**Background**
A warehouse operator is changing from walking pickers to fixed picking stations. It needs a low drive robot that goes under a standing shelf, lifts it and carries it to a station. The shelves exist: 1.0 m square, on four corner legs with 900 mm clear between them, and with the underside 320 mm above the floor. Code labels lie on the floor grid and at the middle of each shelf's underside. The robots work in a fenced area. The maker builds welded and machined handling equipment.

**Goals**
- Carry 600 kg, shelf included, with its centre up to 50 mm off the middle and 1.0 m above the floor.
- Raise the shelf's legs at least 25 mm off the floor within 4 s, and hold them there without power.
- Turn the shelf against the robot without limit, a quarter turn within 5 s.
- Drive at 1.4 m/s empty and 1 m/s loaded, and stop loaded on the level within 0.6 m.
- Work an 8-hour shift, charging itself between jobs.

**Constraints**
- At most 750 mm wide, and able to turn on the spot within a 1,150 mm circle.
- At most 210 kg, for the service hoist.
- Indoor concrete with 2% slopes, 2 mm joints, and humps or dips of 8 mm under one wheel.
- Emergency stops at both ends to ISO 13850; stop function to ISO 13849-1, PL d.
- A dead robot must be recoverable by hoist. Battery and controls are reached from above.
- 500 robots a year at a build cost of €9,000 each. Tooling for all outer covers may cost €30,000 in total.

---

**What the shelf and the floor ask**

The robot must pass under 320 mm and lift to at least 345 mm. I set the plate's top at 290 mm and the stroke at 60 mm, which gives 30 mm of air under the shelf and 30 mm under its legs.

For the drives I reckon with 190 kg of robot, so 790 kg in all. Starting at 0.5 m/s² up a 2% slope takes 790 × (0.5 + 0.2) = 550 N, and rolling resistance at 2% adds 150 N. The duty is 700 N. The lift raises the payload and about 43 kg of its own parts, or 6.3 kN.

**Wheels in the middle, and weight on them**

Two driven wheels on the robot's cross axis let it spin about the shelf's centre. With the wheels 345 mm toward one end, the far bumper would sweep a circle of about 1.7 m. In the middle, the rounded corners sweep 1,027 mm.

Casters must carry the rest, and the drive wheels must keep their grip over humps. Sprung drive wheels are the usual answer. At a cautious friction of 0.4, 700 N needs 1,750 N on the tyres, but the empty robot weighs only 1,720 to 1,860 N, which would leave its casters almost without load.

So each side gets a bogie: a 15 mm steel rocker with the drive wheel 170 mm behind its pivot and a caster 175 mm ahead of it. Two more casters stand at the rear of the chassis. Drive wheels, front casters and rear casters each take about a third of any centred load. The rocker swings 2.5° each way, enough for 11 mm under a drive wheel, and rubber buffers end the swing.

Each 750 W servo gives 2.4 N m × 20 × 0.85 = 41 N m at the wheel, and twice that at peak. The duty asks 700 N × 0.1 m / 2 = 35 N m. A 2 mm joint under the 75 mm front casters asks about 2.8 kN × 0.34 = 950 N, or 48 N m a wheel, for a moment. The wheel hub is dished, so that the tyre's middle lies 7 mm inboard of the gearbox flange, close to the gearbox's own bearings.

**A lift that leaves the centre open**

One camera must see the floor code and another the shelf code, both on the central axis. That rules out a central screw. Four corner screws would leave the view free, but need four nuts, four thrust bearings and a belt to keep them in step. The cost aim favours laser-cut levers and one motor.

A 30 mm crank pulls a rod, and the rod turns a shaft with 70 mm levers. Two tie rods turn a second shaft with it. Four arms and four pairs of links raise a steel frame on four 25 mm posts. The crank turns half a turn and rests on a dead centre at both ends, so the load cannot drive it back; the motor's brake adds to that.

The crank needs about 6.3 kN × 30 mm = 189 N m. I estimate 206 N m at the worst point and 260 N m with friction. The 400 W servo gives 1.27 × 300 × 0.75 = 286 N m through a 3:1 belt and a 100:1 cycloidal reducer, which is itself rated at 277 N m. At 60°/s, a stroke takes 3 s plus ramps.

The rod pulls with up to about 8 kN. The 4 mm steel deck braces the reducer's bracket against a welded cross beam, which takes this into the walls. The deck is therefore part of the frame, and nothing may be lifted while it is off.

**Turning the shelf**

A slewing ring of 125 teeth lies on the lift frame, driven by a 25-tooth pinion and a 50:1 gearbox. An aluminium column, 320 mm across and 70 mm high, carries the plate, so the ring stays under the top cover through the whole stroke. Nothing electric turns with the plate, and no slip ring is needed.

A full shelf has about 600 × (1² + 1²) / 12 = 100 kg m². At 0.5 rad/s² it asks 50 N m, and I allow 20 N m for friction. The drive gives 30 × 5 × 0.95 = 142 N m.

Plate and column are aluminium. In steel of the same thickness they would add 22 kg, and the reckoned 190 kg would pass the hoist's limit.

**A welded frame with machined seats**

At 500 a year, laser-cut and welded plate needs fixtures but no moulds. Welding distorts, so 2 mm is milled off the lift's pads and the casters' lands afterwards. Two milled aluminium cheeks hold all shaft bearings and posts. The right one sits on two dowels 341 mm apart, one in a hole and one in a slot.

The covers are vacuum-formed 3 mm ABS. Injection moulds for shells 660 mm wide would exceed the €30,000. Front and rear shell share one forming tool and differ only in their routed openings; one side cover serves both sides. The top covers are flat sheet.

**Power, stops and cables**

A 48 V, 30 Ah lithium iron phosphate pack at the rear charges through a docking socket that is dead off the dock. Motors, gearboxes, drivers, casters, cameras and the safety controller are bought. The slewing ring is built to order, which makes it the part to order first.

Either stop button or bumper makes the two-channel controller drop the drive contactor and both torque-off lines, and the brakes close. Power and signal cables run in separate bundles along the walls. Slack loops feed the rising frame, and the wheel motors' leads cross to the walls in wide arcs that follow the rockers.

**Building it and reaching into it**

The lift is built on the bench between its cheeks and lowered onto the dowels. Each motor, gearbox and rocker slides onto its axle as one unit. The chassis is tilted once, for the screws from below. Deck, battery, column and skins follow, and the plate comes last.

In service, the plate's eight screws come out first, because the plate overlaps the battery by 27 mm. Then the rear top cover and the battery's strap come off, and the battery lifts out.

**Check against the brief**

- Payload 600 kg: to be tested. With the load 50 mm forward and 1.0 m high, a brake stop at 1.2 m/s² leaves about 500 N on the rear casters. With it 50 mm to the rear, pulling away puts about 3.5 kN on them; one caster alone bears 3.9 kN. A brake stop in reverse puts about 4.5 kN on them, too much for one on a hump: they need a higher rating, or the robot must not reverse with a shelf.
- Leg clearance: 30 mm by geometry; play and sag at the legs are to be tested. Lift time: met by calculation, 3 s plus ramps, which may add 1 s and lie at the dead centres, where the load asks little torque. Holding without power: met, by dead centre and brake.
- Turning: endless, met. Quarter turn: 2 × √(1.57 / 0.5) = 3.5 s, to be tested.
- Speed: 1.57 m/s empty, met. Loaded it is held to 1 m/s, met except over joints.
- Loaded stop: the 2 N m brakes give 2 × 20 × 2 / 0.1 = 800 N, or 1.0 m/s² and 0.5 m without friction, which leaves 0.1 s at 1 m/s for the stop circuit and the brakes to act. Gear friction brings it to about 1.2 m/s². To be tested.
- Shift: 1.44 kWh will not last 8 hours of steady carrying. At 1.2 kW, half an hour on the dock returns 0.6 kWh. The energy of a job, and from it the dock time that a shift needs, must still be worked out. To be tested.
- Width 660 mm and circle 1,027 mm: met.
- Mass: estimated at 175 to 190 kg, to be weighed.
- Floor: the drives manage the slope by calculation, but a brake stop down it with the worst load leaves only about 500 N on the rear casters, as on the level, for the slope's 0.2 m/s² comes off the 1.2; it is to be tested. Brakes of 2.4 N m, the motors' own torque, would leave 600 kg × 0.2 m/s² × 0.92 m / 0.54 m = 200 N less there, and would lift these casters if they came a quarter over their rating. So the wheel brakes have 2 N m; a quarter over, they still leave about 250 N. Humps are met by calculation, with 11 mm under a drive wheel for the 8 mm asked, though one rear caster may then carry for both. A 2 mm joint is taken only at a creep, and higher sills need a ramp. Can the buyer grind the joints flush on loaded routes, or accept the slowing?
- Stops at both ends: fitted. ISO 13850 and PL d are to be assessed. The bumpers yield 22 mm, so they protect only at a creep, and the range sensors are not safety rated. The fence is essential. The stop at its gates is missed: they must stop the robots before anyone is inside, which takes a safety-rated radio receiver in each robot's stop circuit, and the model doesn't have one. Still to be worked out are a receiver that opens both stop channels, also when it loses the link, its place and wiring, and how long a gate must stay locked until the last robot stands.
- Recovery: four M12 eye-bolt points are fitted, for use once any shelf is off the plate; to be tested. A dead lift keeps its shelf up, so its motor can be turned by hand against the closed brake. With the main switch off, a 4 mm hexagon bit 250 mm long goes through a 16 mm hole in the front shell's left corner, into a screw in the motor shaft's end. An angle drill, held from the robot's front, lowers the plate in 3 × 100 / 2 = 150 turns clockwise, the way that tightens the screw. This is to be tested, and the brake's hold is checked after each use. Two legs of a 45° sling would take 1,320 N each, but would press on the covers, so a spreader beam is to come with the robots; it isn't in the model yet, and has to be drawn and its strength reckoned. It is 800 mm long and lies across the robot, with two slings down each flank; beam and slings weigh at most 10 kg, so that the hoist carries 200 kg with a robot of 190 kg. Towed without power, the robot drags its braked wheels.
- Access from above: met for the battery and the deck's electronics, with the plate off. Missed for the drivers, the safety controller, the drive contactor and the power board with its fuses on the walls, which are reached from the side, with the side covers and the rear shell off too. Does the buyer accept that, or must I find them room under the top covers?
- Cost: not costed, neither the robot against €9,000 nor the covers' tools against €30,000; both need quotes. The single lift motor, the laser-cut levers and frame, and the shared forming tools serve it.

I hold the release until the open sums, drawings and quotes above are done, the rear casters are settled, the gate stop is in and tested, the wheel brakes and the lift's hand drive are tested, and the buyer has answered both questions.

design.py (build123d, millimetres) builds the pieces and their assembly, and ends with product, the parts list, where each made piece names the folder of its shop programs. Its other words: bodies: what moves as one, the first standing still; joins: how the copies of a body hold; joints: a tree, each at 0 in the pose drawn; stops: copies that meet at the end of a range; loops: pins that close a linkage; couples: gears, screws, belts and cables; rolls: how it runs on the floor; order: each copy with the way it comes from, and how far; show: about six seconds of the product at work; along: threaded on before the wire is fixed; carries: the load of its use; yearly: how many are made in a year; spec: the ratings, loads, sizes and flows of such a product; drives: what moves each axis; tools: tool points with their payload; harnesses: wires and cables with their ends, holds and runs, cut to length. Part 1 of 5:

FILE: design.py
"""Shelf-lifting warehouse drive robot, 600 kg. X is forward, Y left, Z up; the origin is on the floor between the drive wheels."""

import math
from functools import cache

from build123d import *


def polar(radius, angle, centre=(0, 0)):
    return centre[0] + radius * math.cos(math.radians(angle)), centre[1] + radius * math.sin(math.radians(angle))


def bearing(a, b):
    """The direction from point a to point b, in degrees."""
    return math.degrees(math.atan2(b[1] - a[1], b[0] - a[0]))


def bolt_circle(diameter, count, start=0, centre=(0, 0)):
    return [polar(diameter / 2, start + 360 * k / count, centre) for k in range(count)]


def corners(width, height, centre=(0, 0)):
    return [(centre[0] + i * width / 2, centre[1] + j * height / 2) for i in (1, -1) for j in (1, -1)]


SIDES = (1, -1)  # left, right

# ---- Standard threads and fits
PITCH = {3: 0.5, 4: 0.7, 5: 0.8, 6: 1, 8: 1.25, 10: 1.5, 12: 1.75, 16: 2}
TAP_DRILL = {3: 2.5, 4: 3.3, 5: 4.2, 6: 5, 8: 6.8, 10: 8.5, 12: 10.2, 16: 14}
CLEAR = {3: 3.4, 4: 4.5, 5: 5.5, 6: 6.6, 8: 9, 10: 11}  # ISO 273, medium
SINK = 2.24  # ISO 10642 head over thread diameter
LEAD_IN = 0.5
RUNNING = 0.03  # f7 shaft in a composite bush
PILOT_PLAY = 0.03
END_PLAY = 0.25
DOWEL, DOWEL_L, REAMER_ROOM = 6, 16, 1
DOWEL_DEPTH = DOWEL_L / 2 + 1
DOWEL_SLOT_L = DOWEL + 2  # the second dowel of a pair may stand 1 nearer or further
EDGE_BREAK = 0.3  # chamfer on the cut edges of base plate, lift plate and centre disc; it is milled but not drawn

# ---- Skin
LENGTH, WIDTH = 920, 660
NOSE = LENGTH / 2
SKIRT_Z, RIM_Z = 21, 276
SKIRT_BEVEL, RIM_BEVEL = 12, 16
WALL, CREASE_R = 3, 4
CORNER_R, TAPER = 130, 3  # the end shells narrow by TAPER degrees from the seam
SEAM_X, SEAM = 245, 1
CORNER_X = NOSE - CORNER_R
CORNER_Y = WIDTH / 2 - (CORNER_X - SEAM_X) * math.tan(math.radians(TAPER)) - CORNER_R / math.cos(math.radians(TAPER))
WHEEL_NOTCH = 156
PLUG_X, PLUG_Z, PLUG_HOLE, PLUG_HEAD, PLUG_HEAD_R = 288, 170, 36, 40, 10
SLOT_Z, SLOT_PITCH, SLOT_L, SLOT_W = 133, 112, 28, 12
UPRIGHT_SLOT_Y, UPRIGHT_SLOT_L, UPRIGHT_SLOT_W = 237, 25, 12
PANEL_W, PANEL_T, PANEL_R = 380, 5, 16
PANEL_LOW, PANEL_HIGH = 174, RIM_Z - RIM_BEVEL
LENS_L, LENS_TONGUE = 126, 13
STOP_AT, STOP_WELL, STOP_PASS, STOP_HOLE = (-150, 216), 52, 42, 22.3  # the well takes the fingers that twist the head free; IEC 60947-5-1 mounting hole
STOP_HEAD, STOP_HEAD_H, STOP_PROUD, STOP_STROKE = 30, 15, 7, 5
BUTTON_Z, BUTTON_HOLE = 221, 16.2
START_Y, RESET_Y, POWER_Y = -82, -41, 0
BUMPER_L, BUMPER_H, BUMPER_Z, BUMPER_BACK, BUMPER_OUT = 296, 26, 35, 464, 32  # pressed flat, after 22 mm, it still stands 3 ahead of the stop button
BUMPER_END_R = 12
COVER_T, COVER_INSET = 4, 21
COVER_Z = RIM_Z - COVER_T
COVER_POST, COVER_PROP = 10, (306, -62)  # across flats, and the post that the cover only lies on
PLATE, PLATE_R, PLATE_T, PLATE_Z, OPENING = 570, 120, 10, 278, 150
PAD_T, DISC_D, DISC_T, DISC_WELL = 2, 400, 1.5, 20
PAD, PAD_R, PAD_HOLE = PLATE - 2, PLATE_R - 1, DISC_D + 2
COLUMN_D, COLUMN_WALL = 320, 20
COLUMN_PCD = COLUMN_D - COLUMN_WALL
COLUMN_WELL = (11, 22)  # counterbores
DOCK_W, DOCK_H, DOCK_Z = 112, 36, 76  # charging socket in the rear shell
BLOCK_L, BLOCK_H, BLOCK_W, BLOCK_SCREW = 38, 34, 24, 27  # blocks glued into the shells
BLOCK_NOSE_Y, BLOCK_TAIL_Y = 172, 106
END_BLOCK_X, SIDE_BLOCK_X = (260, 300), (218, 90)  # the lower and the upper block
INSERT_D, INSERT_L, PEG, PEG_L = 5, 8, 4, 10
RAIL_WALL, RAIL_FOOT, RAIL_SCREW = 9, 25, (431, 105)  # bumper rail
BUMPER_LEAD, BUMPER_LEAD_HOLE = (132, 38), 5  # y and z of the bumper's cable
TAIL_Y, TAIL_STOP_Z, KEY_Z, BREAKER_Z, TAIL_SENSOR_Z = 180, 231, 184, 215, 155  # the controls in the rear shell
KEY_WELL, BREAKER_WELL, TAIL_SLOT = 32, (30, 54), (34, 18)

# ---- Chassis
BASE_Z, BASE_T, BASE_INSET = 26, 6, 15
FLOOR = BASE_Z + BASE_T
RAIL_T = BUMPER_BACK - NOSE + BASE_INSET  # the bumper rail butts against the base plate's edge
SHEET_T = 4  # walls and rear bulkhead; also the walls' inside bend radius
WALL_IN, WALL_REAR, WALL_FRONT, WALL_FLANGE = 222, -424, 258, 42
WALL_OUT = WALL_IN + SHEET_T
WALL_HEEL = -262  # behind it the walls stand on the battery shelf, and the rear casters swivel under them
WALL_SCREWS = [(250, side * 259) for side in SIDES]  # of one top cover half, clear of the lowered plate
FRONT_BULKHEAD_X, FRONT_BULKHEAD_T, REAR_BULKHEAD_X = 244, 6, -254
REAR_BULKHEAD_TOP = COVER_Z - 0.5  # it props the top cover
SHELF_T, SHELF_TAIL, SHELF_EAR, SHELF_EAR_R = 12, -448, -272, 90  # its ears carry the rear hoist posts
DECK_Z, DECK_T, DECK_REAR, DECK_HALF, DECK_LIP, DECK_TONGUE_Y = 170, 4, 254, 220, 28, 64
DECK_TOP = DECK_Z + DECK_T
BEAM_W, BEAM_T, BEAM_CRANK = 40, 12, 8
BEAM_X = FRONT_BULKHEAD_X + BEAM_W / 2
BEAM_Z = DECK_Z - BEAM_T
CARRIER_T, CARRIER_LOW, CARRIER_BAND, CARRIER_TOP = 4, 107, 159, 245
CARRIER_X = NOSE - PANEL_T - CARRIER_T
WING_Y, WING_ANGLE, WING_L, WING_SENSOR = 208, 20, 47, 27
CARRIER_SCREWS, TIP_ROOM = [(y, 189) for y in (-172, -70, 70, 172)], (12, 2)
FACING = 2  # milled off the pads and seats of a weldment after welding
HOIST_W, HOIST_T, HOIST_FOOT_Y, HOIST_Y, HOIST_THREAD = 22, 20, 310, 316, 12
HOIST_BLOCK, HOIST_BLOCK_Z = (40, 35), 150

# ---- Running gear
WHEEL_D, WHEEL_W, TRACK, HUB_D = 200, 50, 570, 170
AXLE_Z = WHEEL_D / 2
HUB_RIM, HUB_WEB, HUB_RECESS, HUB_BORE = 8, 10, 3, 30
OUTPUT_D, OUTPUT_PCD, OUTPUT_Y = 63, 50, 292  # gearbox output flange, ISO 9409-1-50 pilot and circle
GEARBOX_D, GEARBOX_FLANGE, GEARBOX_PCD, GEARBOX_BACK = 90, 128, 112, 61
# Each side has a bogie: a rocker with the drive wheel at one end and a front caster at the other. The chassis rests on both pivots and
# on the rear casters, so that drive wheels, front casters and rear casters each take a third of the payload.
ROCKER_Y, ROCKER_T, ROCKER_SWING = 241, 15, 2.5  # inner face, thickness, degrees each way: a bump or dip of 11 mm under the drive wheel
ROCKER_OUT = ROCKER_Y + ROCKER_T
ROCKER_PIVOT, ROCKER_R, ROCKER_BOSS, ROCKER_NECK = (170, 78), 68, 40, 146
ROCKER_PAD_T, ROCKER_LAND = 12, 63
PIVOT_Y = WALL_OUT + ROCKER_PAD_T - FACING  # the land that the axle's shoulder seats on
AXLE_D, AXLE_SPIGOT, AXLE_SPIGOT_L = 40, 25, 9
AXLE_THREADS, AXLE_BOLT_L = ((16, 26), (10, 12)), 30  # thread and depth at the inner and the outer end
AXLE_WASHER, AXLE_CAP, AXLE_WELL = (17, 45, 6), (11, 52, 6), 60
BUSH_SEAT, BUSH_L, BUSH_FLANGE, BUSH_FLANGE_T = 44, 14, 53, 2
ROCKER_HUB_D, ROCKER_HUB_L, WELD_GAP = 56, 46, 0.1
ROCKER_HUB_Z = END_PLAY + BUSH_FLANGE_T
AXLE_L = ROCKER_HUB_L + 2 * ROCKER_HUB_Z
CASTER_H, CASTER_D, CASTER_TREAD, CASTER_TRAIL, CASTER_PLATE_T, CASTER_HOLES, CASTER_WELL = 96, 75, 32, 25, 5, (80, 60), 160
CASTER_X, CASTER_Y = 345, 222  # as far into the corners as they can swivel
CASTERS = corners(2 * CASTER_X, 2 * CASTER_Y)  # two on the rockers, two on the chassis
CASTER_PAD, CASTER_PAD_T, CASTER_LAND = (104, 84), 10, 124
SHELF_Z = CASTER_H - FACING
SHELF_TOP = SHELF_Z + SHELF_T
BUFFER_D, BUFFER_H, TAIL_BUFFER, NOSE_BUFFER, LOBE_R = 25, 20, (-80, 244), (244, 254), 14
BUFFER_MEETS = 1.5  # degrees of droop; over the rest of the swing the tail squeezes its buffer by 4.4 mm
GUARD_R, GUARD_T, GUARD_FOOT, GUARD_IN, GUARD_OUT = 110, 2, 22, 262, 322  # mudguard: from the axle to its flats, and its front half's edges
GUARD_TOP = AXLE_Z + GUARD_R + 5  # the wheel rises into it
GUARD_SCREWS = [(end * (GUARD_R + 13), y) for end in (1, -1) for y in (280, 304)]

# ---- Lift
STROKE, LEVER, LINK, ROD = 60, 70, 95, 108
CRANK = STROKE / 2
SWING = math.degrees(math.asin(CRANK / LEVER))  # of the levers, each way from the middle
REACH = LEVER * math.cos(math.radians(SWING))
SPHERICAL = {20: (35, 16, 12, 29), 25: (42, 20, 16, 35.5)}  # ISO 12240-1 series E: outside, widths of the inner and the outer ring, ball
BEARING_SEAT = {d: round(sizes[0] - 0.03, 2) for d, sizes in SPHERICAL.items()}  # bored P7
CHEEK_Y, CHEEK_W, CHEEK_Z, CHEEK_END = 143, 60, 40, 238  # inner face, width, underside, half the length
CHEEK_FLANGE, CHEEK_BRIDGE, CHEEK_DECK, CHEEK_H, TOWER_W, TOWER_T = 12, 7, 32, 68, 56, 25
CHEEK_STEPS = [(-CHEEK_END, -206, CHEEK_FLANGE), (-50, 160, CHEEK_FLANGE), (-50, 50, CHEEK_BRIDGE)]  # from, to, height: under the cables and the wheel motor
CHEEK_PAD, CHEEK_PAD_X, CHEEK_DOWEL_X = (20, 56), (226, 115, -80, -226), (115, -226)
CHEEK_SCREW_Y, CHEEK_DOWEL_Y, CHEEK_WELL, JOURNAL_ROOM = 184, 156, 15, (36, 21)
SHAFT_X, SHAFT_Z = (195, -80), 80  # front and rear shaft
SHAFT_D, JOURNAL, JOURNAL_L = 35, 25, 22
SHAFT_L = 2 * (CHEEK_Y - END_PLAY) - SPHERICAL[JOURNAL][1] + SPHERICAL[JOURNAL][2]
LEVER_T, HUB_R, EYE_R, EYE_SEAT = 15, 27, 17, 18
ARM_Y = 115
PIN, PIN_HEAD, PIN_HEAD_T, LINK_T, LINK_R = 16, 22, 3, 6, 15
LINK_PLAY, LINK_SHIM = 1.5, 1.2  # a side; the shims are picked at assembly, as plate of EN 10029 class A may run 2.9 over in the stack of three
PIN_GRIP = LEVER_T + 2 * (LINK_T + LINK_PLAY)
CRANK_PIN, CRANK_COLLAR, CRANK_COLLAR_T, CRANK_SHOULDER, PIN_WASHER_T, PRESS = 20, 32, 3, 26, 4, 0.04
ROD_T, ROD_W, ROD_EYE_R = SPHERICAL[CRANK_PIN][2], 24, 23
CIRCLIP = {16: (1, 15.2, 3.7), 20: (1.2, 19, 4)}  # DIN 471: thickness, groove diameter, lug
REDUCER_Z = 100
REDUCER_AT = (SHAFT_X[0] + math.sqrt(ROD**2 + REACH**2 - (REDUCER_Z - SHAFT_Z) ** 2), REDUCER_Z)  # dead centres half a turn apart
DRIVE_LEVER_ANGLE = bearing((SHAFT_X[0], SHAFT_Z), REDUCER_AT) + math.degrees(math.atan2(ROD, REACH)) + SWING
ROD_PIN_AT = polar(LEVER, DRIVE_LEVER_ANGLE, (SHAFT_X[0], SHAFT_Z))
CRANK_ANGLE = bearing(REDUCER_AT, ROD_PIN_AT)
CRANK_PIN_AT = polar(CRANK, CRANK_ANGLE, REDUCER_AT)
ARM_PINS = [(x - REACH, SHAFT_Z - CRANK) for x in SHAFT_X]
EYE_RELIEF = (-22, -21, 30, 21)  # windows in the base plate, round the lowered eyes
LUG_PINS = [(x, z + LINK) for x, z in ARM_PINS]
TIE_PINS = [(x - CRANK, SHAFT_Z + REACH) for x in SHAFT_X]
CRANK_D, CRANK_SCREWS = 94, bolt_circle(71, 8)[1:]
REDUCER_Y, REDUCER_NOSE, REDUCER_BACK, REDUCER_SPIGOT = -32, 30, 80, 20
REDUCER_FLANGE, REDUCER_FLANGE_T, REDUCER_PILOT, REDUCER_PCD = 133, 18, 113, 123
CRANK_Y = REDUCER_Y - REDUCER_NOSE
ROD_Y = CRANK_Y - LEVER_T - CRANK_COLLAR_T - END_PLAY - SPHERICAL[CRANK_PIN][1] / 2  # its middle
LEVER_STATIONS = [(ARM_Y, 180 + SWING), (-ARM_Y, 180 + SWING), (0, 90 + SWING), (CRANK_Y - LEVER_T / 2, DRIVE_LEVER_ANGLE)]  # y, angle
BRACKET_T, BRACKET_L = 15, 133
BRACKET_SHIM, BRACKET_SHIFT = (19, 100, 2), 4  # the shims set the reducer within 0.1 of its place from the lift's dowels; the base plate and the deck have slots
BRACKET_X, BRACKET_Y = FRONT_BULKHEAD_X + FRONT_BULKHEAD_T + BRACKET_SHIM[2], REDUCER_Y - BRACKET_T / 2
BRACKET_FRONT_X, BRACKET_BACK_Z = (354, 374), (62, 138)
BRACKET_FOOT_X = (266, *BRACKET_FRONT_X)
BEAM_SCREWS, BRACKET_TOP_SCREWS = [(270, y) for y in (-205, -185, BRACKET_Y, 185, 205)], [(x, BRACKET_Y) for x in BRACKET_FRONT_X]
DECK_SCREWS, DECK_WASHER = BEAM_SCREWS + BRACKET_TOP_SCREWS, (8.4, 16, 1.6)  # the deck braces the bracket against the cross beam
BELT_PITCH, BELT_W, BELT_TEETH, PULLEY_TEETH, BELT_CENTRES, BELT_ANGLE = 5, 15, 82, (20, 60), 100, -10  # HTD 5M
LIFT_MOTOR_AT = polar(BELT_CENTRES, BELT_ANGLE, REDUCER_AT)
HAND_HOLE = 16  # in the front shell's left corner, for a long hexagon bit that turns the lift motor by hand
MOTOR_PLATE_T, MOTOR_PLATE_PCD = 5, 74
FRAME_Z, FRAME_T, RING_LAND, GUIDE_LAND = 168, 10, 280, 80  # the frame is so thick under its faced lands
FRAME_TOP = FRAME_Z + FRAME_T
FRAME_FIXTURE = corners(280, 280)  # holes that hold the frame on the mill, and that the hoist hooks into
POSTS, POST_D, POST_L = corners(370, 370), 25, 208
POST_SEAT, POST_DEPTH, POST_VENT = POST_D - PRESS, 28, 20  # bored R7 for h6 shafting
POST_Z = CHEEK_Z + CHEEK_DECK - POST_DEPTH
GUIDE_D, GUIDE_L, GUIDE_FLANGE, GUIDE_FLANGE_T, GUIDE_PCD, GUIDE_SINK = 40, 59, 62, 8, 51, 5.1
FLAG_X, FLAG_Y, FLAG_T, FLAG_SCREW_Y = 78, 208, 3, (121, 137)
FLAG_W, FLAG_ASIDE, FLAG_VANE = 20, 22, 12
LIMIT_Z = (FRAME_TOP + 15, FRAME_TOP + 15 + STROKE)
PROX_D, PROX_L, PROX_GAP, PROX_HOLE = 12, 40, 2, 12.5  # M12 x 1 inductive switch

# ---- Turntable
MODULE, RING_TEETH, PINION_TEETH, BACKLASH = 3, 125, 25, 0.2
PINION_ANGLE = 205
PINION_AT = polar(MODULE * (RING_TEETH + PINION_TEETH) / 2, PINION_ANGLE)
RING_BORE, RING_RACE, RING_H, RING_STEP, RING_PCD = 210, 275, 25, 5, 240
RING_TOP = FRAME_TOP + RING_STEP + RING_H
COLUMN_H = PLATE_Z - RING_TOP
PINION_W, PINION_BORE, PINION_RECESS = 26, 16, (30, 6)
KEY_W, KEY_RISE, KEYWAY_RISE = 5, 2, 2.3  # DIN 6885 for shafts of 12 to 17
TURN_BOX, TURN_DROP, TURN_INPUT = 62, 58, 48  # right-angle gearbox: width, input axis below the flange, motor face from the output axis
TRAY_D, TRAY_T, TRAY_POST_L, TRAY_POSTS = 272, 2, 60, bolt_circle(176, 3, 60)
TRAY_Z = FRAME_TOP + TRAY_POST_L
HOME_AT, TARGET_OUT = (78, 48), 8  # the head of a steel screw stands out under the plate
CAMERA, CAMERA_H, CAMERA_HOLES, CAMERA_LEAD = 60, 43, 50, (16, 22)  # the lead leaves the +X side at this y and z
BRIDGE_Z, BRIDGE_HALF, BRIDGE_T, BRIDGE_SCREWS = 122, 46, 2, corners(124, 44)
FLOOR_VIEW = 2 * (BRIDGE_HALF - 4)  # the floor camera's hole in the base plate

# ---- Servo motors: flange, pilot, bolt circle, screw, shaft, shaft length, lengths of stator, brake and encoder
WHEEL_SERVO = dict(flange=80, pilot=70, pcd=90, screw=6, shaft=19, out=35, lengths=(80, 32, 22))
SMALL_SERVO = dict(flange=60, pilot=50, pcd=70, screw=5, shaft=14, out=30, lengths=(78, 32, 22))
SERVO_FLANGE_T = 8
SHAFT_THREAD = (5, 16)  # thread and depth in the end of the small servo's shaft
WHEEL_RATIO, LIFT_RATIO, TURN_RATIO = 20, 100, 50

# ---- Electrics
BATTERY, BATTERY_X, BATTERY_PEGS = (156, 300, 150), -336, [(0, 70), (0, -70)]
STRAP_W, STRAP_T, STRAP_PAD = 70, 2, (120, 60, 3.5)  # the pad is 5 mm foam, squeezed
STRAP_H = BATTERY[2] + STRAP_PAD[2]
STRAP_SCREWS, DOCK_SCREWS = [(-428, 20), (-428, -20)], [(-438, 46), (-438, -46)]
DRIVER, DRIVER_CORNERS = (110, 64, 34), corners(96, 52)
DRIVER_HOLES = DRIVER_CORNERS[::3]  # screwed on one diagonal
WHEEL_DRIVER_AT, LIFT_DRIVER_AT, TURN_DRIVER_AT = (-290, 144), (152, 195), (-366, 184)
COMPUTER, COMPUTER_AT, COMPUTER_HOLES = (96, 110, 55), (352, 26), corners(112, 40)
AERIAL_AT = (40, -COMPUTER[1] / 2, 20)  # ahead of the deck screws and their key
CONVERTER, CONVERTER_AT, CONVERTER_HOLES = (74, 74, 32), (330, -165), [(0, 44), (0, -44)]
CONTACTOR_AT, CONTACTOR_HOLES = (-372, 200), [(0, 26), (0, -26)]
CHARGE_CONTACTOR_AT, CHARGE_CONTACTOR_ANGLE = (-284, -185), -30
SAFETY, SAFETY_AT, SAFETY_HOLES = (114, 90, 22.5), (162, 190), [(50, 39), (-50, -39)]
CHOPPER, CHOPPER_AT, CHOPPER_HOLES, CHOPPER_LEAD = (110, 44, 30), (-192, -259), [(48, 16), (-48, -16)], (-12, -12, 30)
BREAKER, BREAKER_BOSS, BREAKER_HOLES, BREAKER_TERMINALS = (64, 19, 47), (37, 17), (26, -26), (20, -20)
SPEAKER_AT, SPEAKER_HOLES, SOUND_HOLE = (-169, 274), corners(53, 53), 12
PCB_T, BOARD_HOLE, BOARD_POST, STANDOFF_L, STANDOFF_D = 1.6, 3.2, 10, 12, 4.2
CONTROL_BOARD, CONTROL_AT, CONTROL_HOLES = (130, 110), (349, 152), corners(120, 100)
POWER_BOARD, POWER_AT, POWER_HOLES = (194, 84), (-178, 222), corners(184, 74) + [(-38, -17), (8, -17)]  # two posts stand by the fuses
LAMP_BOARD, LAMP_Z, LAMP_HOLES = (370, 33), 250.5, [(x, -12) for x in (-115, 20, 150)]
STOP_X, STOP_BRACKET_T, STOP_FOOT, STOP_SCREW_X = 438, 4, 28, 418
STOP_SCREWS = [(STOP_SCREW_X, STOP_AT[0] + side * 14) for side in SIDES]
TAIL_IN, TAIL_LOW, TAIL_HIGH, TAIL_SCREWS = 154, 143, 254, [(-STOP_SCREW_X, z) for z in (172, 240)]
RANGER_HOLES = (19, -19)
LEFT_PASSES, RIGHT_PASSES, PASS_D = [(-226, 58), (-378, 178), (-330, 236)], [(-321, 230), (-224, 88), (-384, 134)], 30  # grommets
DECK_PASS = (421, 150)
TIE_MOUNT_H = 4.5

X, Y, Z, BACK, RIGHT, BELOW = (1, 0, 0), (0, 1, 0), (0, 0, 1), (-1, 0, 0), (0, -1, 0), (0, 0, -1)
UP = (Align.CENTER, Align.CENTER, Align.MIN)
DOWN = (Align.CENTER, Align.CENTER, Align.MAX)


# ======== Shared features


def facing(origin, z_dir, x_dir=None):
    return Plane(origin, x_dir=x_dir, z_dir=z_dir).location


def upright(point, y, angle=0):
    """Stands a flat piece in the side view at (x, z): its X turned by angle, its thickness from y toward the right."""
    return Pos(point[0], y, point[1]) * Rot(90, 0, 0) * Rot(0, 0, angle)


def rounded_polygon(points):
    """A face through (x, y) or (x, y, corner radius)."""
    with BuildSketch() as outline:
        with BuildLine():
            Polyline([p[:2] for p in points], close=True)
        make_face()
        for p in points:
            if len(p) > 2 and p[2]:
                fillet(outline.vertices().sort_by_distance((p[0], p[1], 0))[0], p[2])
    return outline.sketch


def wrapped(circles):
    """The face that a band encloses round circles (x, y, r), listed anticlockwise."""
    pairs = list(zip(circles, circles[1:] + circles[:1]))
    normals = [bearing(a, b) - math.degrees(math.acos((a[2] - b[2]) / math.dist(a[:2], b[:2]))) for a, b in pairs]
    with BuildSketch() as outline:
        with BuildLine():
            for (a, b), before, after in zip(pairs, normals[-1:] + normals, normals):
                ThreePointArc(polar(a[2], before, a), polar(a[2], before + (after - before) % 360 / 2, a), polar(a[2], after, a))
                Line(polar(a[2], after, a), polar(b[2], after, b))
        make_face()
    return outline.sketch


def bent_section(points, t):
    """The section of sheet that lies left of the line through points, bent with an inside radius of one thickness."""
    ways = [bearing(a, b) for a, b in zip(points, points[1:])]
    near, far = [], []
    for p, before, after in zip(points, ways[:1] + ways, ways + ways[-1:]):
        turn = (after - before + 180) % 360 - 180
        radii = (0, 0) if turn == 0 else (2 * t, t) if turn > 0 else (t, 2 * t)
        near.append((*p, radii[0]))
        far.append((*polar(t / math.cos(math.radians(turn / 2)), before + turn / 2 + 90, p), radii[1]))
    return rounded_polygon(near + far[::-1])


def window(x0, y0, x1, y1, r):
    return rounded_polygon([(x0, y0, r), (x1, y0, r), (x1, y1, r), (x0, y1, r)])


def discs(points, diameter):
    with BuildSketch() as holes:
        with Locations(*points):
            Circle(diameter / 2)
    return holes.sketch


def blind(d, depth, drill, deeper=0):
    """A blind hole down from z = 0, and the drill that went before it, with its point."""
    with BuildPart() as hole:
        with BuildSketch(Plane.XZ):
            add(rounded_polygon([(0, 0), (0, -depth - deeper - 0.3 * drill), (drill / 2, -depth - deeper), (drill / 2, 0)]))
        revolve(axis=Axis.Z)
        Cylinder(d / 2, depth, align=DOWN)
    return hole.part


def tapped(d, depth):
    return blind(d, depth, TAP_DRILL[d], 3 * PITCH[d])


def dowel_hole():
    return blind(DOWEL, DOWEL_DEPTH, DOWEL - 0.2, REAMER_ROOM)


def hole_and_slot(dowels):
    """Seats for two dowels, down from z = 0, with lead-ins: an H7 hole locates the piece, and an H7 slot that points at the hole clocks it."""
    hole, slot = dowels
    with BuildPart() as seats:
        with BuildSketch() as mouths:
            add(discs([hole], DOWEL))
            with Locations(slot):
                SlotOverall(DOWEL_SLOT_L, DOWEL, rotation=bearing(slot, hole))
        extrude(amount=-DOWEL_DEPTH)
        with BuildSketch(Plane.XY.offset(-LEAD_IN)):
            add(mouths.sketch)
        extrude(amount=LEAD_IN, taper=-45)
        with Locations(hole):
            add(dowel_hole())
    return seats.part


def seat(d, t):
    """A bore through a plate from z = 0 to t, with its lead-in at the top."""
    with BuildPart() as bore:
        Cylinder(d / 2, t, align=UP)
        with Locations((0, 0, t)):
            Cone(d / 2, d / 2 + LEAD_IN, LEAD_IN, align=DOWN)
    return bore.part


def gear_outline(teeth, backlash=0):
    """Involute teeth of MODULE and 20 degrees, a tooth on +X."""
    pitch_r = MODULE * teeth / 2
    base_r, tip_r, root_r = pitch_r * math.cos(math.radians(20)), pitch_r + MODULE, pitch_r - 1.25 * MODULE

    def half(r):
        involute = [math.tan(a) - a for a in (math.radians(20), math.acos(min(base_r / r, 1)))]
        return math.degrees((math.pi * MODULE / 2 - backlash) / (2 * pitch_r) + involute[0] - involute[1])

    flank = (max(base_r, root_r), pitch_r, tip_r)
    edges = []
    for at in (360 * k / teeth for k in range(teeth)):
        for way in (1, -1):
            edges.append(Edge.make_three_point_arc(*[polar(r, at + way * half(r)) for r in flank]))
            if root_r < base_r:
                edges.append(Edge.make_line(*[polar(r, at + way * half(r)) for r in (root_r, base_r)]))
        edges.append(Edge.make_three_point_arc(*[polar(tip_r, at + way * half(tip_r)) for way in (-1, 0, 1)]))
        edges.append(Edge.make_three_point_arc(*[polar(root_r, at + a) for a in (half(root_r), 180 / teeth, 360 / teeth - half(root_r))]))
    return Face(Wire(edges))


# ======== Skin


def plan(inset):
    """The body seen from above, inset from its outer wall."""
    x, y = NOSE - inset, WIDTH / 2 - inset
    quarter = [(x, y - (x - SEAM_X) * math.tan(math.radians(TAPER)), CORNER_R - inset), (SEAM_X, y, 0)]
    half = quarter + [(-u, v, r) for u, v, r in quarter[::-1]]
    return rounded_polygon(half + [(-u, -v, r) for u, v, r in half])


def wall_line(depth, beyond=0):
    """The wall's upright section at a depth under its outer face, as (outward, z, radius), its bevels run on by beyond."""
    shift, slant, r = depth * math.tan(math.radians(22.5)), depth * math.sqrt(2), CREASE_R + WALL - depth
    return [
        (-SKIRT_BEVEL - slant - beyond, SKIRT_Z - beyond),
        (-depth, SKIRT_Z + SKIRT_BEVEL + shift, r),
        (-depth, RIM_Z - RIM_BEVEL - shift, r),
        (-RIM_BEVEL - slant - beyond, RIM_Z + beyond),
    ]


def end_sweep(section, start_x):
    """An upright section led round one end of the body: flank, corner, nose, corner, flank."""
    with BuildPart() as swept:
        face = Plane.XZ.offset(-CORNER_Y) * Pos(NOSE, 0) * section.face()
        corner = Axis((CORNER_X, CORNER_Y, 0), (0, 0, 1))
        extrude(face, amount=CORNER_Y, dir=(0, -1, 0))
        revolve(face, axis=corner, revolution_arc=90 - TAPER)
        extrude(face.rotate(corner, 90 - TAPER), amount=NOSE - start_x, dir=polar(1, 180 - TAPER))
        split(bisect_by=Plane.YZ.offset(start_x))
        mirror(about=Plane.XZ)
    return swept.part


def on_flank(x, side, z):
    """The place on the front shell's flank at x: Z points out of the wall, X up."""
    y = WIDTH / 2 - (x - SEAM_X) * math.tan(math.radians(TAPER))
    return facing((x, side * y, z), (*polar(1, side * (90 - TAPER)), 0), (0, 0, 1))


def bumper_notch():
    half = (BUMPER_L + SEAM) / 2
    return window(-half, 0, half, BUMPER_Z + BUMPER_H / 2 + 2, 4)


def front_openings():
    """Seen from the front, in y and z."""
    half = (PANEL_W + SEAM) / 2
    with BuildSketch() as openings:
        add(window(-half, PANEL_LOW - SEAM / 2, half, RIM_Z + 30, PANEL_R + SEAM / 2))
        add(bumper_notch())
        with Locations(*[(k * SLOT_PITCH, SLOT_Z) for k in (-1, 0, 1)]):
            SlotOverall(SLOT_L, SLOT_W)
        with Locations(*[(side * UPRIGHT_SLOT_Y, SLOT_Z) for side in SIDES]):
            SlotOverall(UPRIGHT_SLOT_L, UPRIGHT_SLOT_W, rotation=90)
    return openings.sketch


def rear_openings():
    """Seen from behind: stop button and brake key on the robot's left, main switch on its right, a range sensor under each."""
    with BuildSketch() as openings:
        add(bumper_notch())
        with Locations((0, DOCK_Z)):
            RectangleRounded(DOCK_W + 2 * SEAM, DOCK_H + 2 * SEAM, 6)
        add(discs([(-TAIL_Y, TAIL_STOP_Z)], STOP_WELL))
        add(discs([(-TAIL_Y, KEY_Z)], KEY_WELL))
        with Locations((TAIL_Y, BREAKER_Z)):
            RectangleRounded(*BREAKER_WELL, 6)
        with Locations(*[(side * TAIL_Y, TAIL_SENSOR_Z) for side in SIDES]):
            SlotOverall(*TAIL_SLOT)
    return openings.sketch


def end_shell(openings):
    with BuildPart() as shell:
        add(end_sweep(rounded_polygon(wall_line(0) + wall_line(WALL)[::-1]), SEAM_X + SEAM / 2))
        with BuildSketch(Plane.YZ.offset(NOSE)):
            add(openings)
        extrude(amount=-40, mode=Mode.SUBTRACT)
        with Locations(*[on_flank(PLUG_X, side, PLUG_Z) for side in SIDES]):
            Hole(PLUG_HOLE / 2, 2 * WALL)
    return shell.part


def make_front_shell():
    with BuildPart() as shell:
        add(end_shell(front_openings()))
        with Locations(facing((LIFT_MOTOR_AT[0], WIDTH / 2, LIFT_MOTOR_AT[1]), Y)):  # in line with the lift motor's shaft
            Hole(HAND_HOLE / 2, CORNER_R)
    return shell.part


def make_rear_shell():
    return end_shell(rear_openings())


def wheel_notch():
    return window(-WHEEL_NOTCH / 2, 0, WHEEL_NOTCH / 2, SKIRT_Z + SKIRT_BEVEL - 2, 8)


@cache
def make_side_cover():
    """Its outer face lies on y = 0 and looks toward +Y."""
    with BuildPart() as cover:
        with BuildSketch(Plane.YZ):
            add(rounded_polygon(wall_line(0) + wall_line(WALL)[::-1]))
        extrude(amount=SEAM_X - SEAM / 2, both=True)
        with BuildSketch(Plane.XZ):
            add(wheel_notch())
        extrude(amount=30, both=True, mode=Mode.SUBTRACT)
    return cover.part


def shell_block_section():
    bevel = COVER_Z - wall_line(WALL)[2][1]
    return [(bevel, 0), (BLOCK_L, 0), (BLOCK_L, BLOCK_H), (0, BLOCK_H), (0, bevel + 3), (2, bevel - 2)]


@cache
def make_shell_block():
    """Glued by its face x = 0 and its bevel; it seats on z = 0. Its hole takes an insert, a screw or a peg."""
    with BuildPart() as block:
        with BuildSketch(Plane.XZ):
            add(rounded_polygon(shell_block_section()))
        extrude(amount=BLOCK_W / 2, both=True)
        with Locations((BLOCK_SCREW, 0)):
            Hole(INSERT_D / 2)
    return block.part


def block_place(wall_point, outward, z, up):
    inward = polar(1, outward + 180)
    return facing((*polar(WALL, outward + 180, wall_point), z), (0, 0, up), (*inward, 0))


def end_blocks(x, z, up):
    flanks = [block_place(tuple(on_flank(x, side, 0).position), side * (90 - TAPER), z, up) for side in SIDES]
    return flanks + [block_place((NOSE, side * BLOCK_NOSE_Y), 0, z, up) for side in SIDES if up > 0]


def side_blocks(x, z, up):
    return [block_place((end * x, WIDTH / 2), 90, z, up) for end in (1, -1)]


HALF_TURNS = (Location(), Rot(0, 0, 180))  # front and rear, or left and right
END_BLOCKS = end_blocks(END_BLOCK_X[0], FLOOR, 1) + end_blocks(END_BLOCK_X[1], COVER_Z, -1)
SIDE_BLOCKS = side_blocks(SIDE_BLOCK_X[0], FLOOR, 1) + side_blocks(SIDE_BLOCK_X[1], COVER_Z, -1)
TAIL_BLOCKS = [block_place((-NOSE, side * BLOCK_TAIL_Y), 180, COVER_Z, -1) for side in SIDES]
SHELL_BLOCKS = [turn * at for group in (END_BLOCKS, SIDE_BLOCKS) for turn in HALF_TURNS for at in group] + TAIL_BLOCKS
BLOCK_HOLES = [at * Pos(BLOCK_SCREW, 0, 0) for at in SHELL_BLOCKS]
UPPER_BLOCKS = [k for k, at in enumerate(SHELL_BLOCKS, 1) if at.position.Z > AXLE_Z]
INSERTS = [BLOCK_HOLES[k - 1] * Rot(180, 0, 0) for k in UPPER_BLOCKS]
# All skins come off from above: the end shells are screwed down at their flanks, and the side covers stand on pegs
SKIRT_SCREWS, SKIRT_PEGS = (corners(*tuple(2 * (blocks[0] * Pos(BLOCK_SCREW, 0, 0)).position)[:2]) for blocks in (END_BLOCKS, SIDE_BLOCKS))
COVER_POSTS = [(NOSE - WALL - BLOCK_SCREW, side * BLOCK_TAIL_Y) for side in SIDES] + [COVER_PROP]
COVER_SCREWS = [(at.position.X, at.position.Y) for at in INSERTS if at.position.X > 0] + COVER_POSTS[:2] + WALL_SCREWS


@cache
def make_top_cover():
    with BuildPart() as cover:
        with BuildSketch():
            add(plan(COVER_INSET))
            Circle(COLUMN_D / 2 + 3, mode=Mode.SUBTRACT)
            split(bisect_by=Plane.YZ.offset(SEAM / 2))
        extrude(amount=COVER_T)
        with Locations(*[(x, y, COVER_T) for x, y in COVER_SCREWS]):
            CounterSinkHole(CLEAR[4] / 2, 4 * SINK / 2, counter_sink_angle=90)
    return cover.part


def make_front_panel():
    """X and Y are the robot's y and z."""
    half = PANEL_W / 2
    with BuildPart() as panel:
        with BuildSketch():
            add(rounded_polygon([(-half, PANEL_LOW, PANEL_R), (half, PANEL_LOW, PANEL_R), (half, PANEL_HIGH), (-half, PANEL_HIGH)]))
            add(discs([STOP_AT], STOP_WELL), mode=Mode.SUBTRACT)
            add(discs([(y, BUTTON_Z) for y in (START_Y, RESET_Y, POWER_Y)], BUTTON_HOLE), mode=Mode.SUBTRACT)
        extrude(amount=PANEL_T)
        with BuildSketch():  # room for the tips of the carrier's screws
            add(discs(CARRIER_SCREWS, TIP_ROOM[0]))
        extrude(amount=TIP_ROOM[1], mode=Mode.SUBTRACT)
    return panel.part


def lens_section():
    """From the panel's upper outer edge: the bevel, and a tongue down the panel's back."""
    slant, back = WALL * math.sqrt(2), PANEL_T + WALL
    return [(0, 0), (-RIM_BEVEL, RIM_BEVEL), (-RIM_BEVEL - slant, RIM_BEVEL), (-back, back - slant), (-back, -LENS_TONGUE), (-PANEL_T, -LENS_TONGUE), (-PANEL_T, 0)]


@cache
def make_lamp_lens():
    with BuildPart() as lens:
        with BuildSketch(Plane.XZ):
            add(rounded_polygon(lens_section()))
        extrude(amount=LENS_L / 2, both=True)
    return lens.part


def rail_section():
    """From the middle of the bumper's back: a T-slot, and a foot that lies on the base plate."""
    h, foot = BUMPER_H / 2, FLOOR - BUMPER_Z
    slot = [(0, 6), (-1.5, 6), (-1.5, 10), (-4, 10)]
    back = [(0, h), (-RAIL_WALL, h), (-RAIL_WALL, foot + 3), (-RAIL_T - RAIL_FOOT, foot + 3), (-RAIL_T - RAIL_FOOT, foot), (-RAIL_T, foot), (-RAIL_T, -h), (0, -h)]
    return back + [(x, -z) for x, z in slot] + slot[::-1]


@cache
def make_bumper_rail():
    with BuildPart() as rail:
        with BuildSketch(Plane.XZ):
            add(rounded_polygon(rail_section()))
        extrude(amount=BUMPER_L / 2, both=True)
        with Locations(*[(RAIL_SCREW[0] - BUMPER_BACK, side * RAIL_SCREW[1], 0) for side in SIDES]):
            Hole(CLEAR[5] / 2)
        with BuildSketch(Plane.YZ):
            add(discs([(BUMPER_LEAD[0], BUMPER_LEAD[1] - BUMPER_Z)], BUMPER_LEAD_HOLE))
        extrude(amount=-RAIL_WALL, mode=Mode.SUBTRACT)
    return rail.part


@cache
def make_bumper():
    """A hollow rubber safety edge with closed, rounded ends and a T-foot."""
    h, depth = BUMPER_H / 2, NOSE + BUMPER_OUT - BUMPER_BACK
    foot = [(0, 5.8), (-1.5, 5.8), (-1.5, 9.8), (-4, 9.8)]
    with BuildPart() as bumper:
        with BuildSketch(Plane.XZ):
            add(rounded_polygon([(0, -h), (depth, -h, 10), (depth, h, 10), (0, h)] + foot + [(x, -z) for x, z in foot[::-1]]))
        extrude(amount=BUMPER_L / 2, both=True)
        with BuildSketch(Plane.XZ):
            add(window(3, 3 - h, depth - 3, h - 3, 7))
        extrude(amount=BUMPER_L / 2 - BUMPER_END_R, both=True, mode=Mode.SUBTRACT)
        with BuildSketch():
            RectangleRounded(2 * depth, BUMPER_L, BUMPER_END_R)
        extrude(amount=BUMPER_H, both=True, mode=Mode.INTERSECT)
    return bumper.part


@cache
def make_blanking_plug():
    r = PLUG_HOLE / 2 - 0.1
    with BuildPart() as plug:
        with BuildSketch(Plane.XZ):
            add(rounded_polygon([(0, -0.6), (r - 1.4, -0.6), (r - 1.4, -9), (r - 0.5, -9), (r + 0.6, -WALL - 0.6), (r, -WALL - 0.1), (r, 0), (0, 0)]))
        revolve(axis=Axis.Z)
        with BuildSketch():
            RectangleRounded(PLUG_HEAD, PLUG_HEAD, PLUG_HEAD_R)
        extrude(amount=0.8)
        chamfer(plug.edges().group_by(Axis.Z)[-1], 0.5)
        with Locations((0, 0, -0.8)), PolarLocations(r, 6):
            Box(6, 3, 10, align=DOWN, mode=Mode.SUBTRACT)
    return plug.part


PLATE_SCREWS, PLATE_DOWELS, COLUMN_DOWELS = bolt_circle(COLUMN_PCD, 8), bolt_circle(COLUMN_PCD, 2, 100), bolt_circle(COLUMN_PCD, 2, 10)
COLUMN_SCREWS = bolt_circle(COLUMN_PCD, 8, 22.5)


def make_lift_plate():
    with BuildPart() as plate:
        with BuildSketch():
            RectangleRounded(PLATE, PLATE, PLATE_R)
            Circle(OPENING / 2, mode=Mode.SUBTRACT)
            add(discs(PLATE_DOWELS, DOWEL), mode=Mode.SUBTRACT)
            add(discs([HOME_AT], 8), mode=Mode.SUBTRACT)  # M8 for the home switch's target
        extrude(amount=PLATE_T)
        with Locations(*[(x, y, PLATE_T) for x, y in PLATE_SCREWS]):
            CounterSinkHole(CLEAR[8] / 2, 8 * SINK / 2, counter_sink_angle=90)
    return plate.part


def make_plate_pad():
    with BuildPart() as pad:
        with BuildSketch():
            RectangleRounded(PAD, PAD, PAD_R)
            Circle(PAD_HOLE / 2, mode=Mode.SUBTRACT)
        extrude(amount=PAD_T)
    return pad.part


def make_centre_disc():
    """It lies a little under the rubber pad, which alone grips the shelf."""
    with BuildPart() as disc:
        with BuildSketch():
            Circle(DISC_D / 2)
            Circle(OPENING / 2, mode=Mode.SUBTRACT)
            add(discs(PLATE_SCREWS, DISC_WELL), mode=Mode.SUBTRACT)
        extrude(amount=DISC_T)
    return disc.part


def make_column():
    with BuildPart() as column:
        with BuildSketch():
            Circle(COLUMN_D / 2)
            Circle(COLUMN_D / 2 - COLUMN_WALL, mode=Mode.SUBTRACT)
        extrude(amount=COLUMN_H)
        with Locations(*[(x, y, COLUMN_H) for x, y in COLUMN_SCREWS]):
            CounterBoreHole(CLEAR[6] / 2, COLUMN_WELL[0] / 2, COLUMN_WELL[1])
        with Locations(*[(x, y, COLUMN_H) for x, y in PLATE_SCREWS]):
            add(tapped(8, 23), mode=Mode.SUBTRACT)
        mirror(hole_and_slot(COLUMN_DOWELS), about=Plane.XY, mode=Mode.SUBTRACT)  # for the gear ring's dowels
        with Locations((0, 0, COLUMN_H)):
            add(hole_and_slot(PLATE_DOWELS), mode=Mode.SUBTRACT)  # for the lift plate's dowels
    return column.part


# ======== Chassis

CHEEK_SCREWS = [(x, side * CHEEK_SCREW_Y) for side in SIDES for x in CHEEK_PAD_X]
CHEEK_DOWELS = [(x, -CHEEK_DOWEL_Y) for x in CHEEK_DOWEL_X]  # the right cheek is the datum; the lift frame lines up the left one
BRACKET_FEET = [(x, BRACKET_Y) for x in BRACKET_FOOT_X]
BUFFERS = [(x, side * y) for x, y in (TAIL_BUFFER, NOSE_BUFFER) for side in SIDES]
GUARD_FEET = [(x, side * y) for side in SIDES for x, y in GUARD_SCREWS]
CHARGE_CONTACTOR_SCREWS = bolt_circle(2 * CONTACTOR_HOLES[0][1], 2, 90 + CHARGE_CONTACTOR_ANGLE, CHARGE_CONTACTOR_AT)
RAIL_SCREWS = corners(2 * RAIL_SCREW[0], 2 * RAIL_SCREW[1])


def shifted(points, by):
    return [(x + by[0], y + by[1]) for x, y in points]


def make_base_plate():
    wheel_in = (TRACK - WHEEL_W) / 2 - 3.5
    wheel_slot = [(62, WALL_OUT + 2, 6), (62, wheel_in, 6), (92, wheel_in, 6), (92, WIDTH, 0)]
    with BuildPart() as base:
        with BuildSketch():
            add(plan(BASE_INSET))
            with PolarLocations(0, 2):
                add(rounded_polygon(wheel_slot + [(-x, y, r) for x, y, r in wheel_slot[::-1]]), mode=Mode.SUBTRACT)
            add(discs(CASTERS, CASTER_WELL), mode=Mode.SUBTRACT)
            with Locations(*corners(2 * CORNER_X + CASTER_WELL, 2 * CASTER_Y + CASTER_WELL)):  # the wells are open toward the corners
                Rectangle(CASTER_WELL, CASTER_WELL, mode=Mode.SUBTRACT)
            Circle(FLOOR_VIEW / 2, mode=Mode.SUBTRACT)
            with Locations(*[(x, side * ARM_Y) for x, _ in ARM_PINS for side in SIDES]):
                add(window(*EYE_RELIEF, 10), mode=Mode.SUBTRACT)
            with Locations(*BRACKET_FEET):
                SlotCenterToCenter(BRACKET_SHIFT, CLEAR[8], mode=Mode.SUBTRACT)
            add(discs(CHEEK_SCREWS + CHEEK_DOWELS, CLEAR[10]), mode=Mode.SUBTRACT)  # the pads are drilled, tapped and reamed from below, through these
            add(discs(SKIRT_PEGS, PEG), mode=Mode.SUBTRACT)
            add(discs(BUFFERS, 6), mode=Mode.SUBTRACT)
            add(discs(RAIL_SCREWS, 5), mode=Mode.SUBTRACT)
            add(discs(SKIRT_SCREWS + BRIDGE_SCREWS + GUARD_FEET + shifted(SPEAKER_HOLES, SPEAKER_AT) + shifted(CHOPPER_HOLES, CHOPPER_AT), 4), mode=Mode.SUBTRACT)
            add(discs(bolt_circle(38, 6, 0, SPEAKER_AT) + [SPEAKER_AT], SOUND_HOLE), mode=Mode.SUBTRACT)
        extrude(amount=BASE_T)
    return base.part


def unit_screws(holes, at, way=1):
    """A unit's screws in the side view; way is -1 on the left wall, whose outside is seen mirrored."""
    return shifted([(way * x, y) for x, y in holes], at)


def side_wall(holes):
    """X and Y are the robot's x and z; the outer face lies on z = 0, and the top flange points to -Z."""
    with BuildPart() as wall:
        with BuildSketch(Plane.YZ.offset(WALL_REAR)):
            add(bent_section([(FLOOR, 0), (COVER_Z - SHEET_T, 0), (COVER_Z - SHEET_T, -WALL_FLANGE)], SHEET_T))
        extrude(amount=WALL_FRONT - WALL_REAR)
        with BuildSketch():
            add(rounded_polygon([(-56, 42, 20), (56, 42, 20), (56, 174, 20), (-162, 174, 12), (-162, 108, 16), (-56, 108, 16)]))  # drive unit and its leads
            add(window(WALL_REAR, FLOOR, WALL_HEEL, SHELF_TOP, 0))
            add(window(FRONT_BULKHEAD_X, BEAM_Z, WALL_FRONT, DECK_Z, 0))
            add(discs([ROCKER_PIVOT], AXLE_WELL))  # the rocker pad is also welded round this hole
            add(discs(TAIL_SCREWS, CLEAR[4]))
            for points, d in holes:
                add(discs(points, d))
        extrude(amount=SHEET_T, mode=Mode.SUBTRACT)
        with BuildSketch(Plane.XZ.offset(-COVER_Z)):
            add(discs([(end * x, WALL_OUT - y) for x, y in WALL_SCREWS if y > 0 for end in (1, -1)], 4))
            add(rounded_polygon([(WALL_REAR, 14 - WALL_FLANGE), (WALL_REAR, -WALL_FLANGE), (WALL_REAR + 14, -WALL_FLANGE)]))  # clears the shell's corner
        extrude(amount=SHEET_T, mode=Mode.SUBTRACT)
    return wall.part


def make_left_wall():
    screws = unit_screws(DRIVER_HOLES, WHEEL_DRIVER_AT, -1) + unit_screws(SAFETY_HOLES, SAFETY_AT, -1)
    return side_wall([(screws, 4), ([(FLAG_X, z) for z in LIMIT_Z], PROX_HOLE), (LEFT_PASSES, PASS_D)])


def make_right_wall():
    screws = unit_screws(DRIVER_HOLES, WHEEL_DRIVER_AT) + unit_screws(DRIVER_HOLES, LIFT_DRIVER_AT) + unit_screws(CONTACTOR_HOLES, CONTACTOR_AT)
    with BuildPart() as wall:
        mirror(side_wall([(screws, 4), (shifted(POWER_HOLES, POWER_AT), 3), (RIGHT_PASSES, PASS_D)]), about=Plane.XY)
    return wall.part


def make_front_bulkhead():
    """X and Y are the robot's y and z."""
    with BuildPart() as bulkhead:
        with BuildSketch():
            add(window(-WALL_IN, FLOOR, WALL_IN, BEAM_Z, 0))
            add(window(CRANK_Y - 60, 84, CRANK_Y + 13, RIM_Z, 8), mode=Mode.SUBTRACT)  # drive lever and rod
            add(discs([(BRACKET_Y, z) for z in BRACKET_BACK_Z], CLEAR[8]), mode=Mode.SUBTRACT)
        extrude(amount=FRONT_BULKHEAD_T)
    return bulkhead.part

def make_cross_beam():
    """Welded on the front bulkhead, it leads the 8 kN pull of the lift's rod into the walls, and carries the deck. It is cranked round the rod's eye.
    Its ends pass through the walls to the hoist blocks."""
    edge = [(0, -HOIST_Y, 0), (0, ROD_Y - 56, 20), (BEAM_CRANK, ROD_Y - 34, 20), (BEAM_CRANK, ROD_Y + 12, 20), (0, ROD_Y + 34, 20), (0, HOIST_Y, 0)]
    with BuildPart() as beam:
        with BuildSketch():
            add(rounded_polygon([(BEAM_X + way * BEAM_W / 2 + x, y, r) for way in (1, -1) for x, y, r in edge[::way]]))
            with Locations(*[(PLUG_X, side * HOIST_Y) for side in SIDES]):
                Rectangle(HOIST_T, 2 * HOIST_BLOCK[0], mode=Mode.SUBTRACT)
            add(discs(BEAM_SCREWS, 8), mode=Mode.SUBTRACT)
            add(discs(SKIRT_SCREWS[:2], BEAM_T), mode=Mode.SUBTRACT)  # for the skirt screws and their driver
        extrude(amount=BEAM_T)
    return beam.part


def make_rear_bulkhead():
    """X and Y are the robot's y and z."""
    strap_z = SHELF_TOP + STRAP_H + STRAP_T
    with BuildPart() as bulkhead:
        with BuildSketch():
            add(window(-WALL_IN, FLOOR, WALL_IN, REAR_BULKHEAD_TOP, 0))
            add(window(120, SHELF_TOP - 4, 212, 205, 8), mode=Mode.SUBTRACT)  # the turn motor's leads
            add(window(-110, 135, 80, 225, 25), mode=Mode.SUBTRACT)
            add(window(-STRAP_W / 2 - 2, strap_z - 5, STRAP_W / 2 + 2, strap_z, 1.5), mode=Mode.SUBTRACT)  # the battery strap hooks in here
        extrude(amount=SHEET_T)
    return bulkhead.part


def make_battery_shelf():
    """The rear casters' lands are faced in one set-up after welding."""
    ear = [(WALL_HEEL, WALL_IN, 0), (WALL_HEEL, WALL_OUT + 20, 20), (SHELF_EAR, HOIST_Y - 40, 20), (SHELF_EAR, HOIST_Y, 4), (WALL_REAR, HOIST_Y, SHELF_EAR_R)]
    edge = [(REAR_BULKHEAD_X, WALL_IN, 0), *ear, (WALL_REAR, 80, 10), (SHELF_TAIL, 60, 10)]
    with BuildPart() as shelf:
        with BuildSketch():
            add(rounded_polygon(edge + [(x, -y, r) for x, y, r in edge[::-1]]))
            add(discs([p for at in CASTERS[2:] for p in corners(*CASTER_HOLES, at)], 8), mode=Mode.SUBTRACT)
            add(discs(shifted(BATTERY_PEGS, (BATTERY_X, 0)), 12.5), mode=Mode.SUBTRACT)
            add(discs(STRAP_SCREWS, 5), mode=Mode.SUBTRACT)
            add(discs(DOCK_SCREWS, CLEAR[5]), mode=Mode.SUBTRACT)
            add(discs(shifted(DRIVER_HOLES, TURN_DRIVER_AT) + CHARGE_CONTACTOR_SCREWS, 4), mode=Mode.SUBTRACT)
            with Locations((BATTERY_X, 0)):
                RectangleRounded(110, 100, 20, mode=Mode.SUBTRACT)
        extrude(amount=SHELF_T)
        with BuildSketch():
            add(discs(CASTERS[2:], CASTER_LAND))
        extrude(amount=FACING, mode=Mode.SUBTRACT)
    return shelf.part


def cheek_pad(dowels):
    """The origin is on its screw, and Y points outward."""
    with BuildPart() as pad:
        with BuildSketch():
            with Locations((0, CHEEK_Y + CHEEK_W / 2 - CHEEK_SCREW_Y)):
                RectangleRounded(*CHEEK_PAD, 4)
            Circle(8 / 2, mode=Mode.SUBTRACT)
            if dowels:
                add(discs(dowels, DOWEL), mode=Mode.SUBTRACT)
        extrude(amount=CHEEK_Z - FLOOR)
    return pad.part


@cache
def make_cheek_pad():
    return cheek_pad([])


@cache
def make_datum_pad():
    return cheek_pad([(0, CHEEK_DOWEL_Y - CHEEK_SCREW_Y)])


@cache
def make_rocker_pad():
    """Welded all round on a wall's outer face, it leads the axle's moment into the base plate and the front bulkhead.
    The origin is on the pivot, and Z points outward. Land and bore are cut from outside after welding."""
    front, half = FRONT_BULKHEAD_X + FRONT_BULKHEAD_T - ROCKER_PIVOT[0], ROCKER_PIVOT[1] - FLOOR
    with BuildPart() as pad:
        with BuildSketch():
            add(window(-half, -half, front, half, 8))
        extrude(amount=ROCKER_PAD_T)
        with Locations((0, 0, ROCKER_PAD_T)):
            Hole(ROCKER_LAND / 2, FACING)
        add(seat(AXLE_SPIGOT, ROCKER_PAD_T - FACING), mode=Mode.SUBTRACT)
    return pad.part


@cache
def make_hoist_post():
    """It stands on the shelf behind a rear blanking plug, and takes a long-necked eye bolt to hoist or tow the robot. X and Y are the robot's y and z."""
    edge = [(HOIST_FOOT_Y, SHELF_TOP, 0), (HOIST_Y, PLUG_Z - 20, 0), (HOIST_Y, PLUG_Z + 15, 3)]
    with BuildPart() as post:
        with BuildSketch():
            add(rounded_polygon(edge + [(y - HOIST_W, z, r) for y, z, r in edge[::-1]]))
        extrude(amount=HOIST_T)
        with Locations(facing((HOIST_Y, PLUG_Z, HOIST_T / 2), X)):
            Hole(HOIST_THREAD / 2)
    return post.part


@cache
def make_hoist_block():
    """It takes the eye bolt behind a front blanking plug. The origin is the mouth of the thread, which runs along -Y."""
    with BuildPart() as block:
        with Locations((0, 0, HOIST_BLOCK_Z - PLUG_Z)):
            Box(HOIST_T, *HOIST_BLOCK, align=(Align.CENTER, Align.MAX, Align.MIN))
        with Locations(facing((0, 0, 0), Y)):
            add(tapped(HOIST_THREAD, 2 * HOIST_THREAD), mode=Mode.SUBTRACT)
    return block.part


def make_left_mudguard():
    """A hood over the drive wheel, drawn where it lies. Its rear half reaches the wall, and shuts the wheel's well off from the electrics behind it."""
    shoulder = AXLE_Z + GUARD_R * math.tan(math.radians(22.5))
    flat = GUARD_R - (GUARD_TOP - shoulder)
    half = [(GUARD_R + GUARD_FOOT, FLOOR), (GUARD_R, FLOOR), (GUARD_R, shoulder), (flat, GUARD_TOP)]
    with BuildPart() as guard:
        with BuildSketch(Plane.XZ.offset(-GUARD_OUT)):
            add(bent_section([(-x, z) for x, z in half] + half[::-1], GUARD_T))
        extrude(amount=GUARD_OUT - WALL_OUT - SEAM)
        with BuildSketch():  # the rocker passes here
            add(window(flat - 10, 0, NOSE, GUARD_IN, 6))
        extrude(amount=RIM_Z, mode=Mode.SUBTRACT)
        with BuildSketch(Plane.YZ):  # and the wall's weld here
            add(window(0, 0, WALL_OUT + 6, FLOOR + 8, 2))
        extrude(amount=-NOSE, mode=Mode.SUBTRACT)
        with Locations(*GUARD_SCREWS):
            Hole(CLEAR[4] / 2)
    return guard.part


def make_right_mudguard():
    with BuildPart() as guard:
        mirror(make_left_mudguard(), about=Plane.XZ)
    return guard.part


DECK_UNIT_SCREWS = shifted(COMPUTER_HOLES, COMPUTER_AT) + shifted(CONVERTER_HOLES, CONVERTER_AT)


def make_deck():
    """A tray for the controls: the panel carrier hangs on its lip, and the cable from the lift is tied to its tongue."""
    with BuildPart() as deck:
        with BuildSketch(Plane.XZ):
            add(bent_section([(DECK_REAR, 0), (CARRIER_X, 0), (CARRIER_X, DECK_LIP)], DECK_T))
        extrude(amount=DECK_HALF, both=True)
        with BuildSketch(), Locations((DECK_REAR, DECK_TONGUE_Y)):
            RectangleRounded(44, 26, 3)
        extrude(amount=DECK_T)
        with BuildSketch():
            add(rounded_polygon([(CARRIER_X, 185), (CARRIER_X, DECK_HALF), (CARRIER_X - 30, DECK_HALF), (CARRIER_X - 12, 185)]))
            mirror(about=Plane.XZ)
        extrude(amount=DECK_LIP, mode=Mode.SUBTRACT)
        with BuildSketch():
            add(discs(BEAM_SCREWS, CLEAR[8]))
            with Locations(*BRACKET_TOP_SCREWS):
                SlotCenterToCenter(BRACKET_SHIFT, CLEAR[8])
            add(discs(COVER_POSTS, CLEAR[4]))
            add(discs(DECK_UNIT_SCREWS + STOP_SCREWS, 4))
            add(discs(shifted(CONTROL_HOLES, CONTROL_AT), 3))
            add(discs([DECK_PASS], PASS_D))
        extrude(amount=DECK_T, mode=Mode.SUBTRACT)
        with BuildSketch(Plane.YZ.offset(CARRIER_X)):
            add(discs(shifted(CARRIER_SCREWS, (0, -DECK_Z)), CLEAR[4]))
        extrude(amount=-DECK_T, mode=Mode.SUBTRACT)
    return deck.part


def wing_point(along, side):
    """A point on the back of the panel carrier's wing, seen from above."""
    return polar(along, side * (90 + WING_ANGLE), (CARRIER_X, side * WING_Y))


RANGERS = [facing((CARRIER_X, k * SLOT_PITCH, SLOT_Z), (1, 0, 0), (0, 1, 0)) for k in (1, 0, -1)]
RANGERS += [facing((*wing_point(WING_SENSOR, side), SLOT_Z), (*polar(1, side * WING_ANGLE), 0), (0, 0, 1)) for side in SIDES]
TAIL_BACK = STOP_BRACKET_T - STOP_X
TAIL_RANGERS = [facing((TAIL_BACK, side * TAIL_Y, TAIL_SENSOR_Z), BACK, Y) for side in SIDES]


def ranger_window():
    with BuildSketch() as opening:
        SlotOverall(SLOT_L - 2, SLOT_W)
        add(discs([(x, 0) for x in RANGER_HOLES], 3))
    return opening.sketch
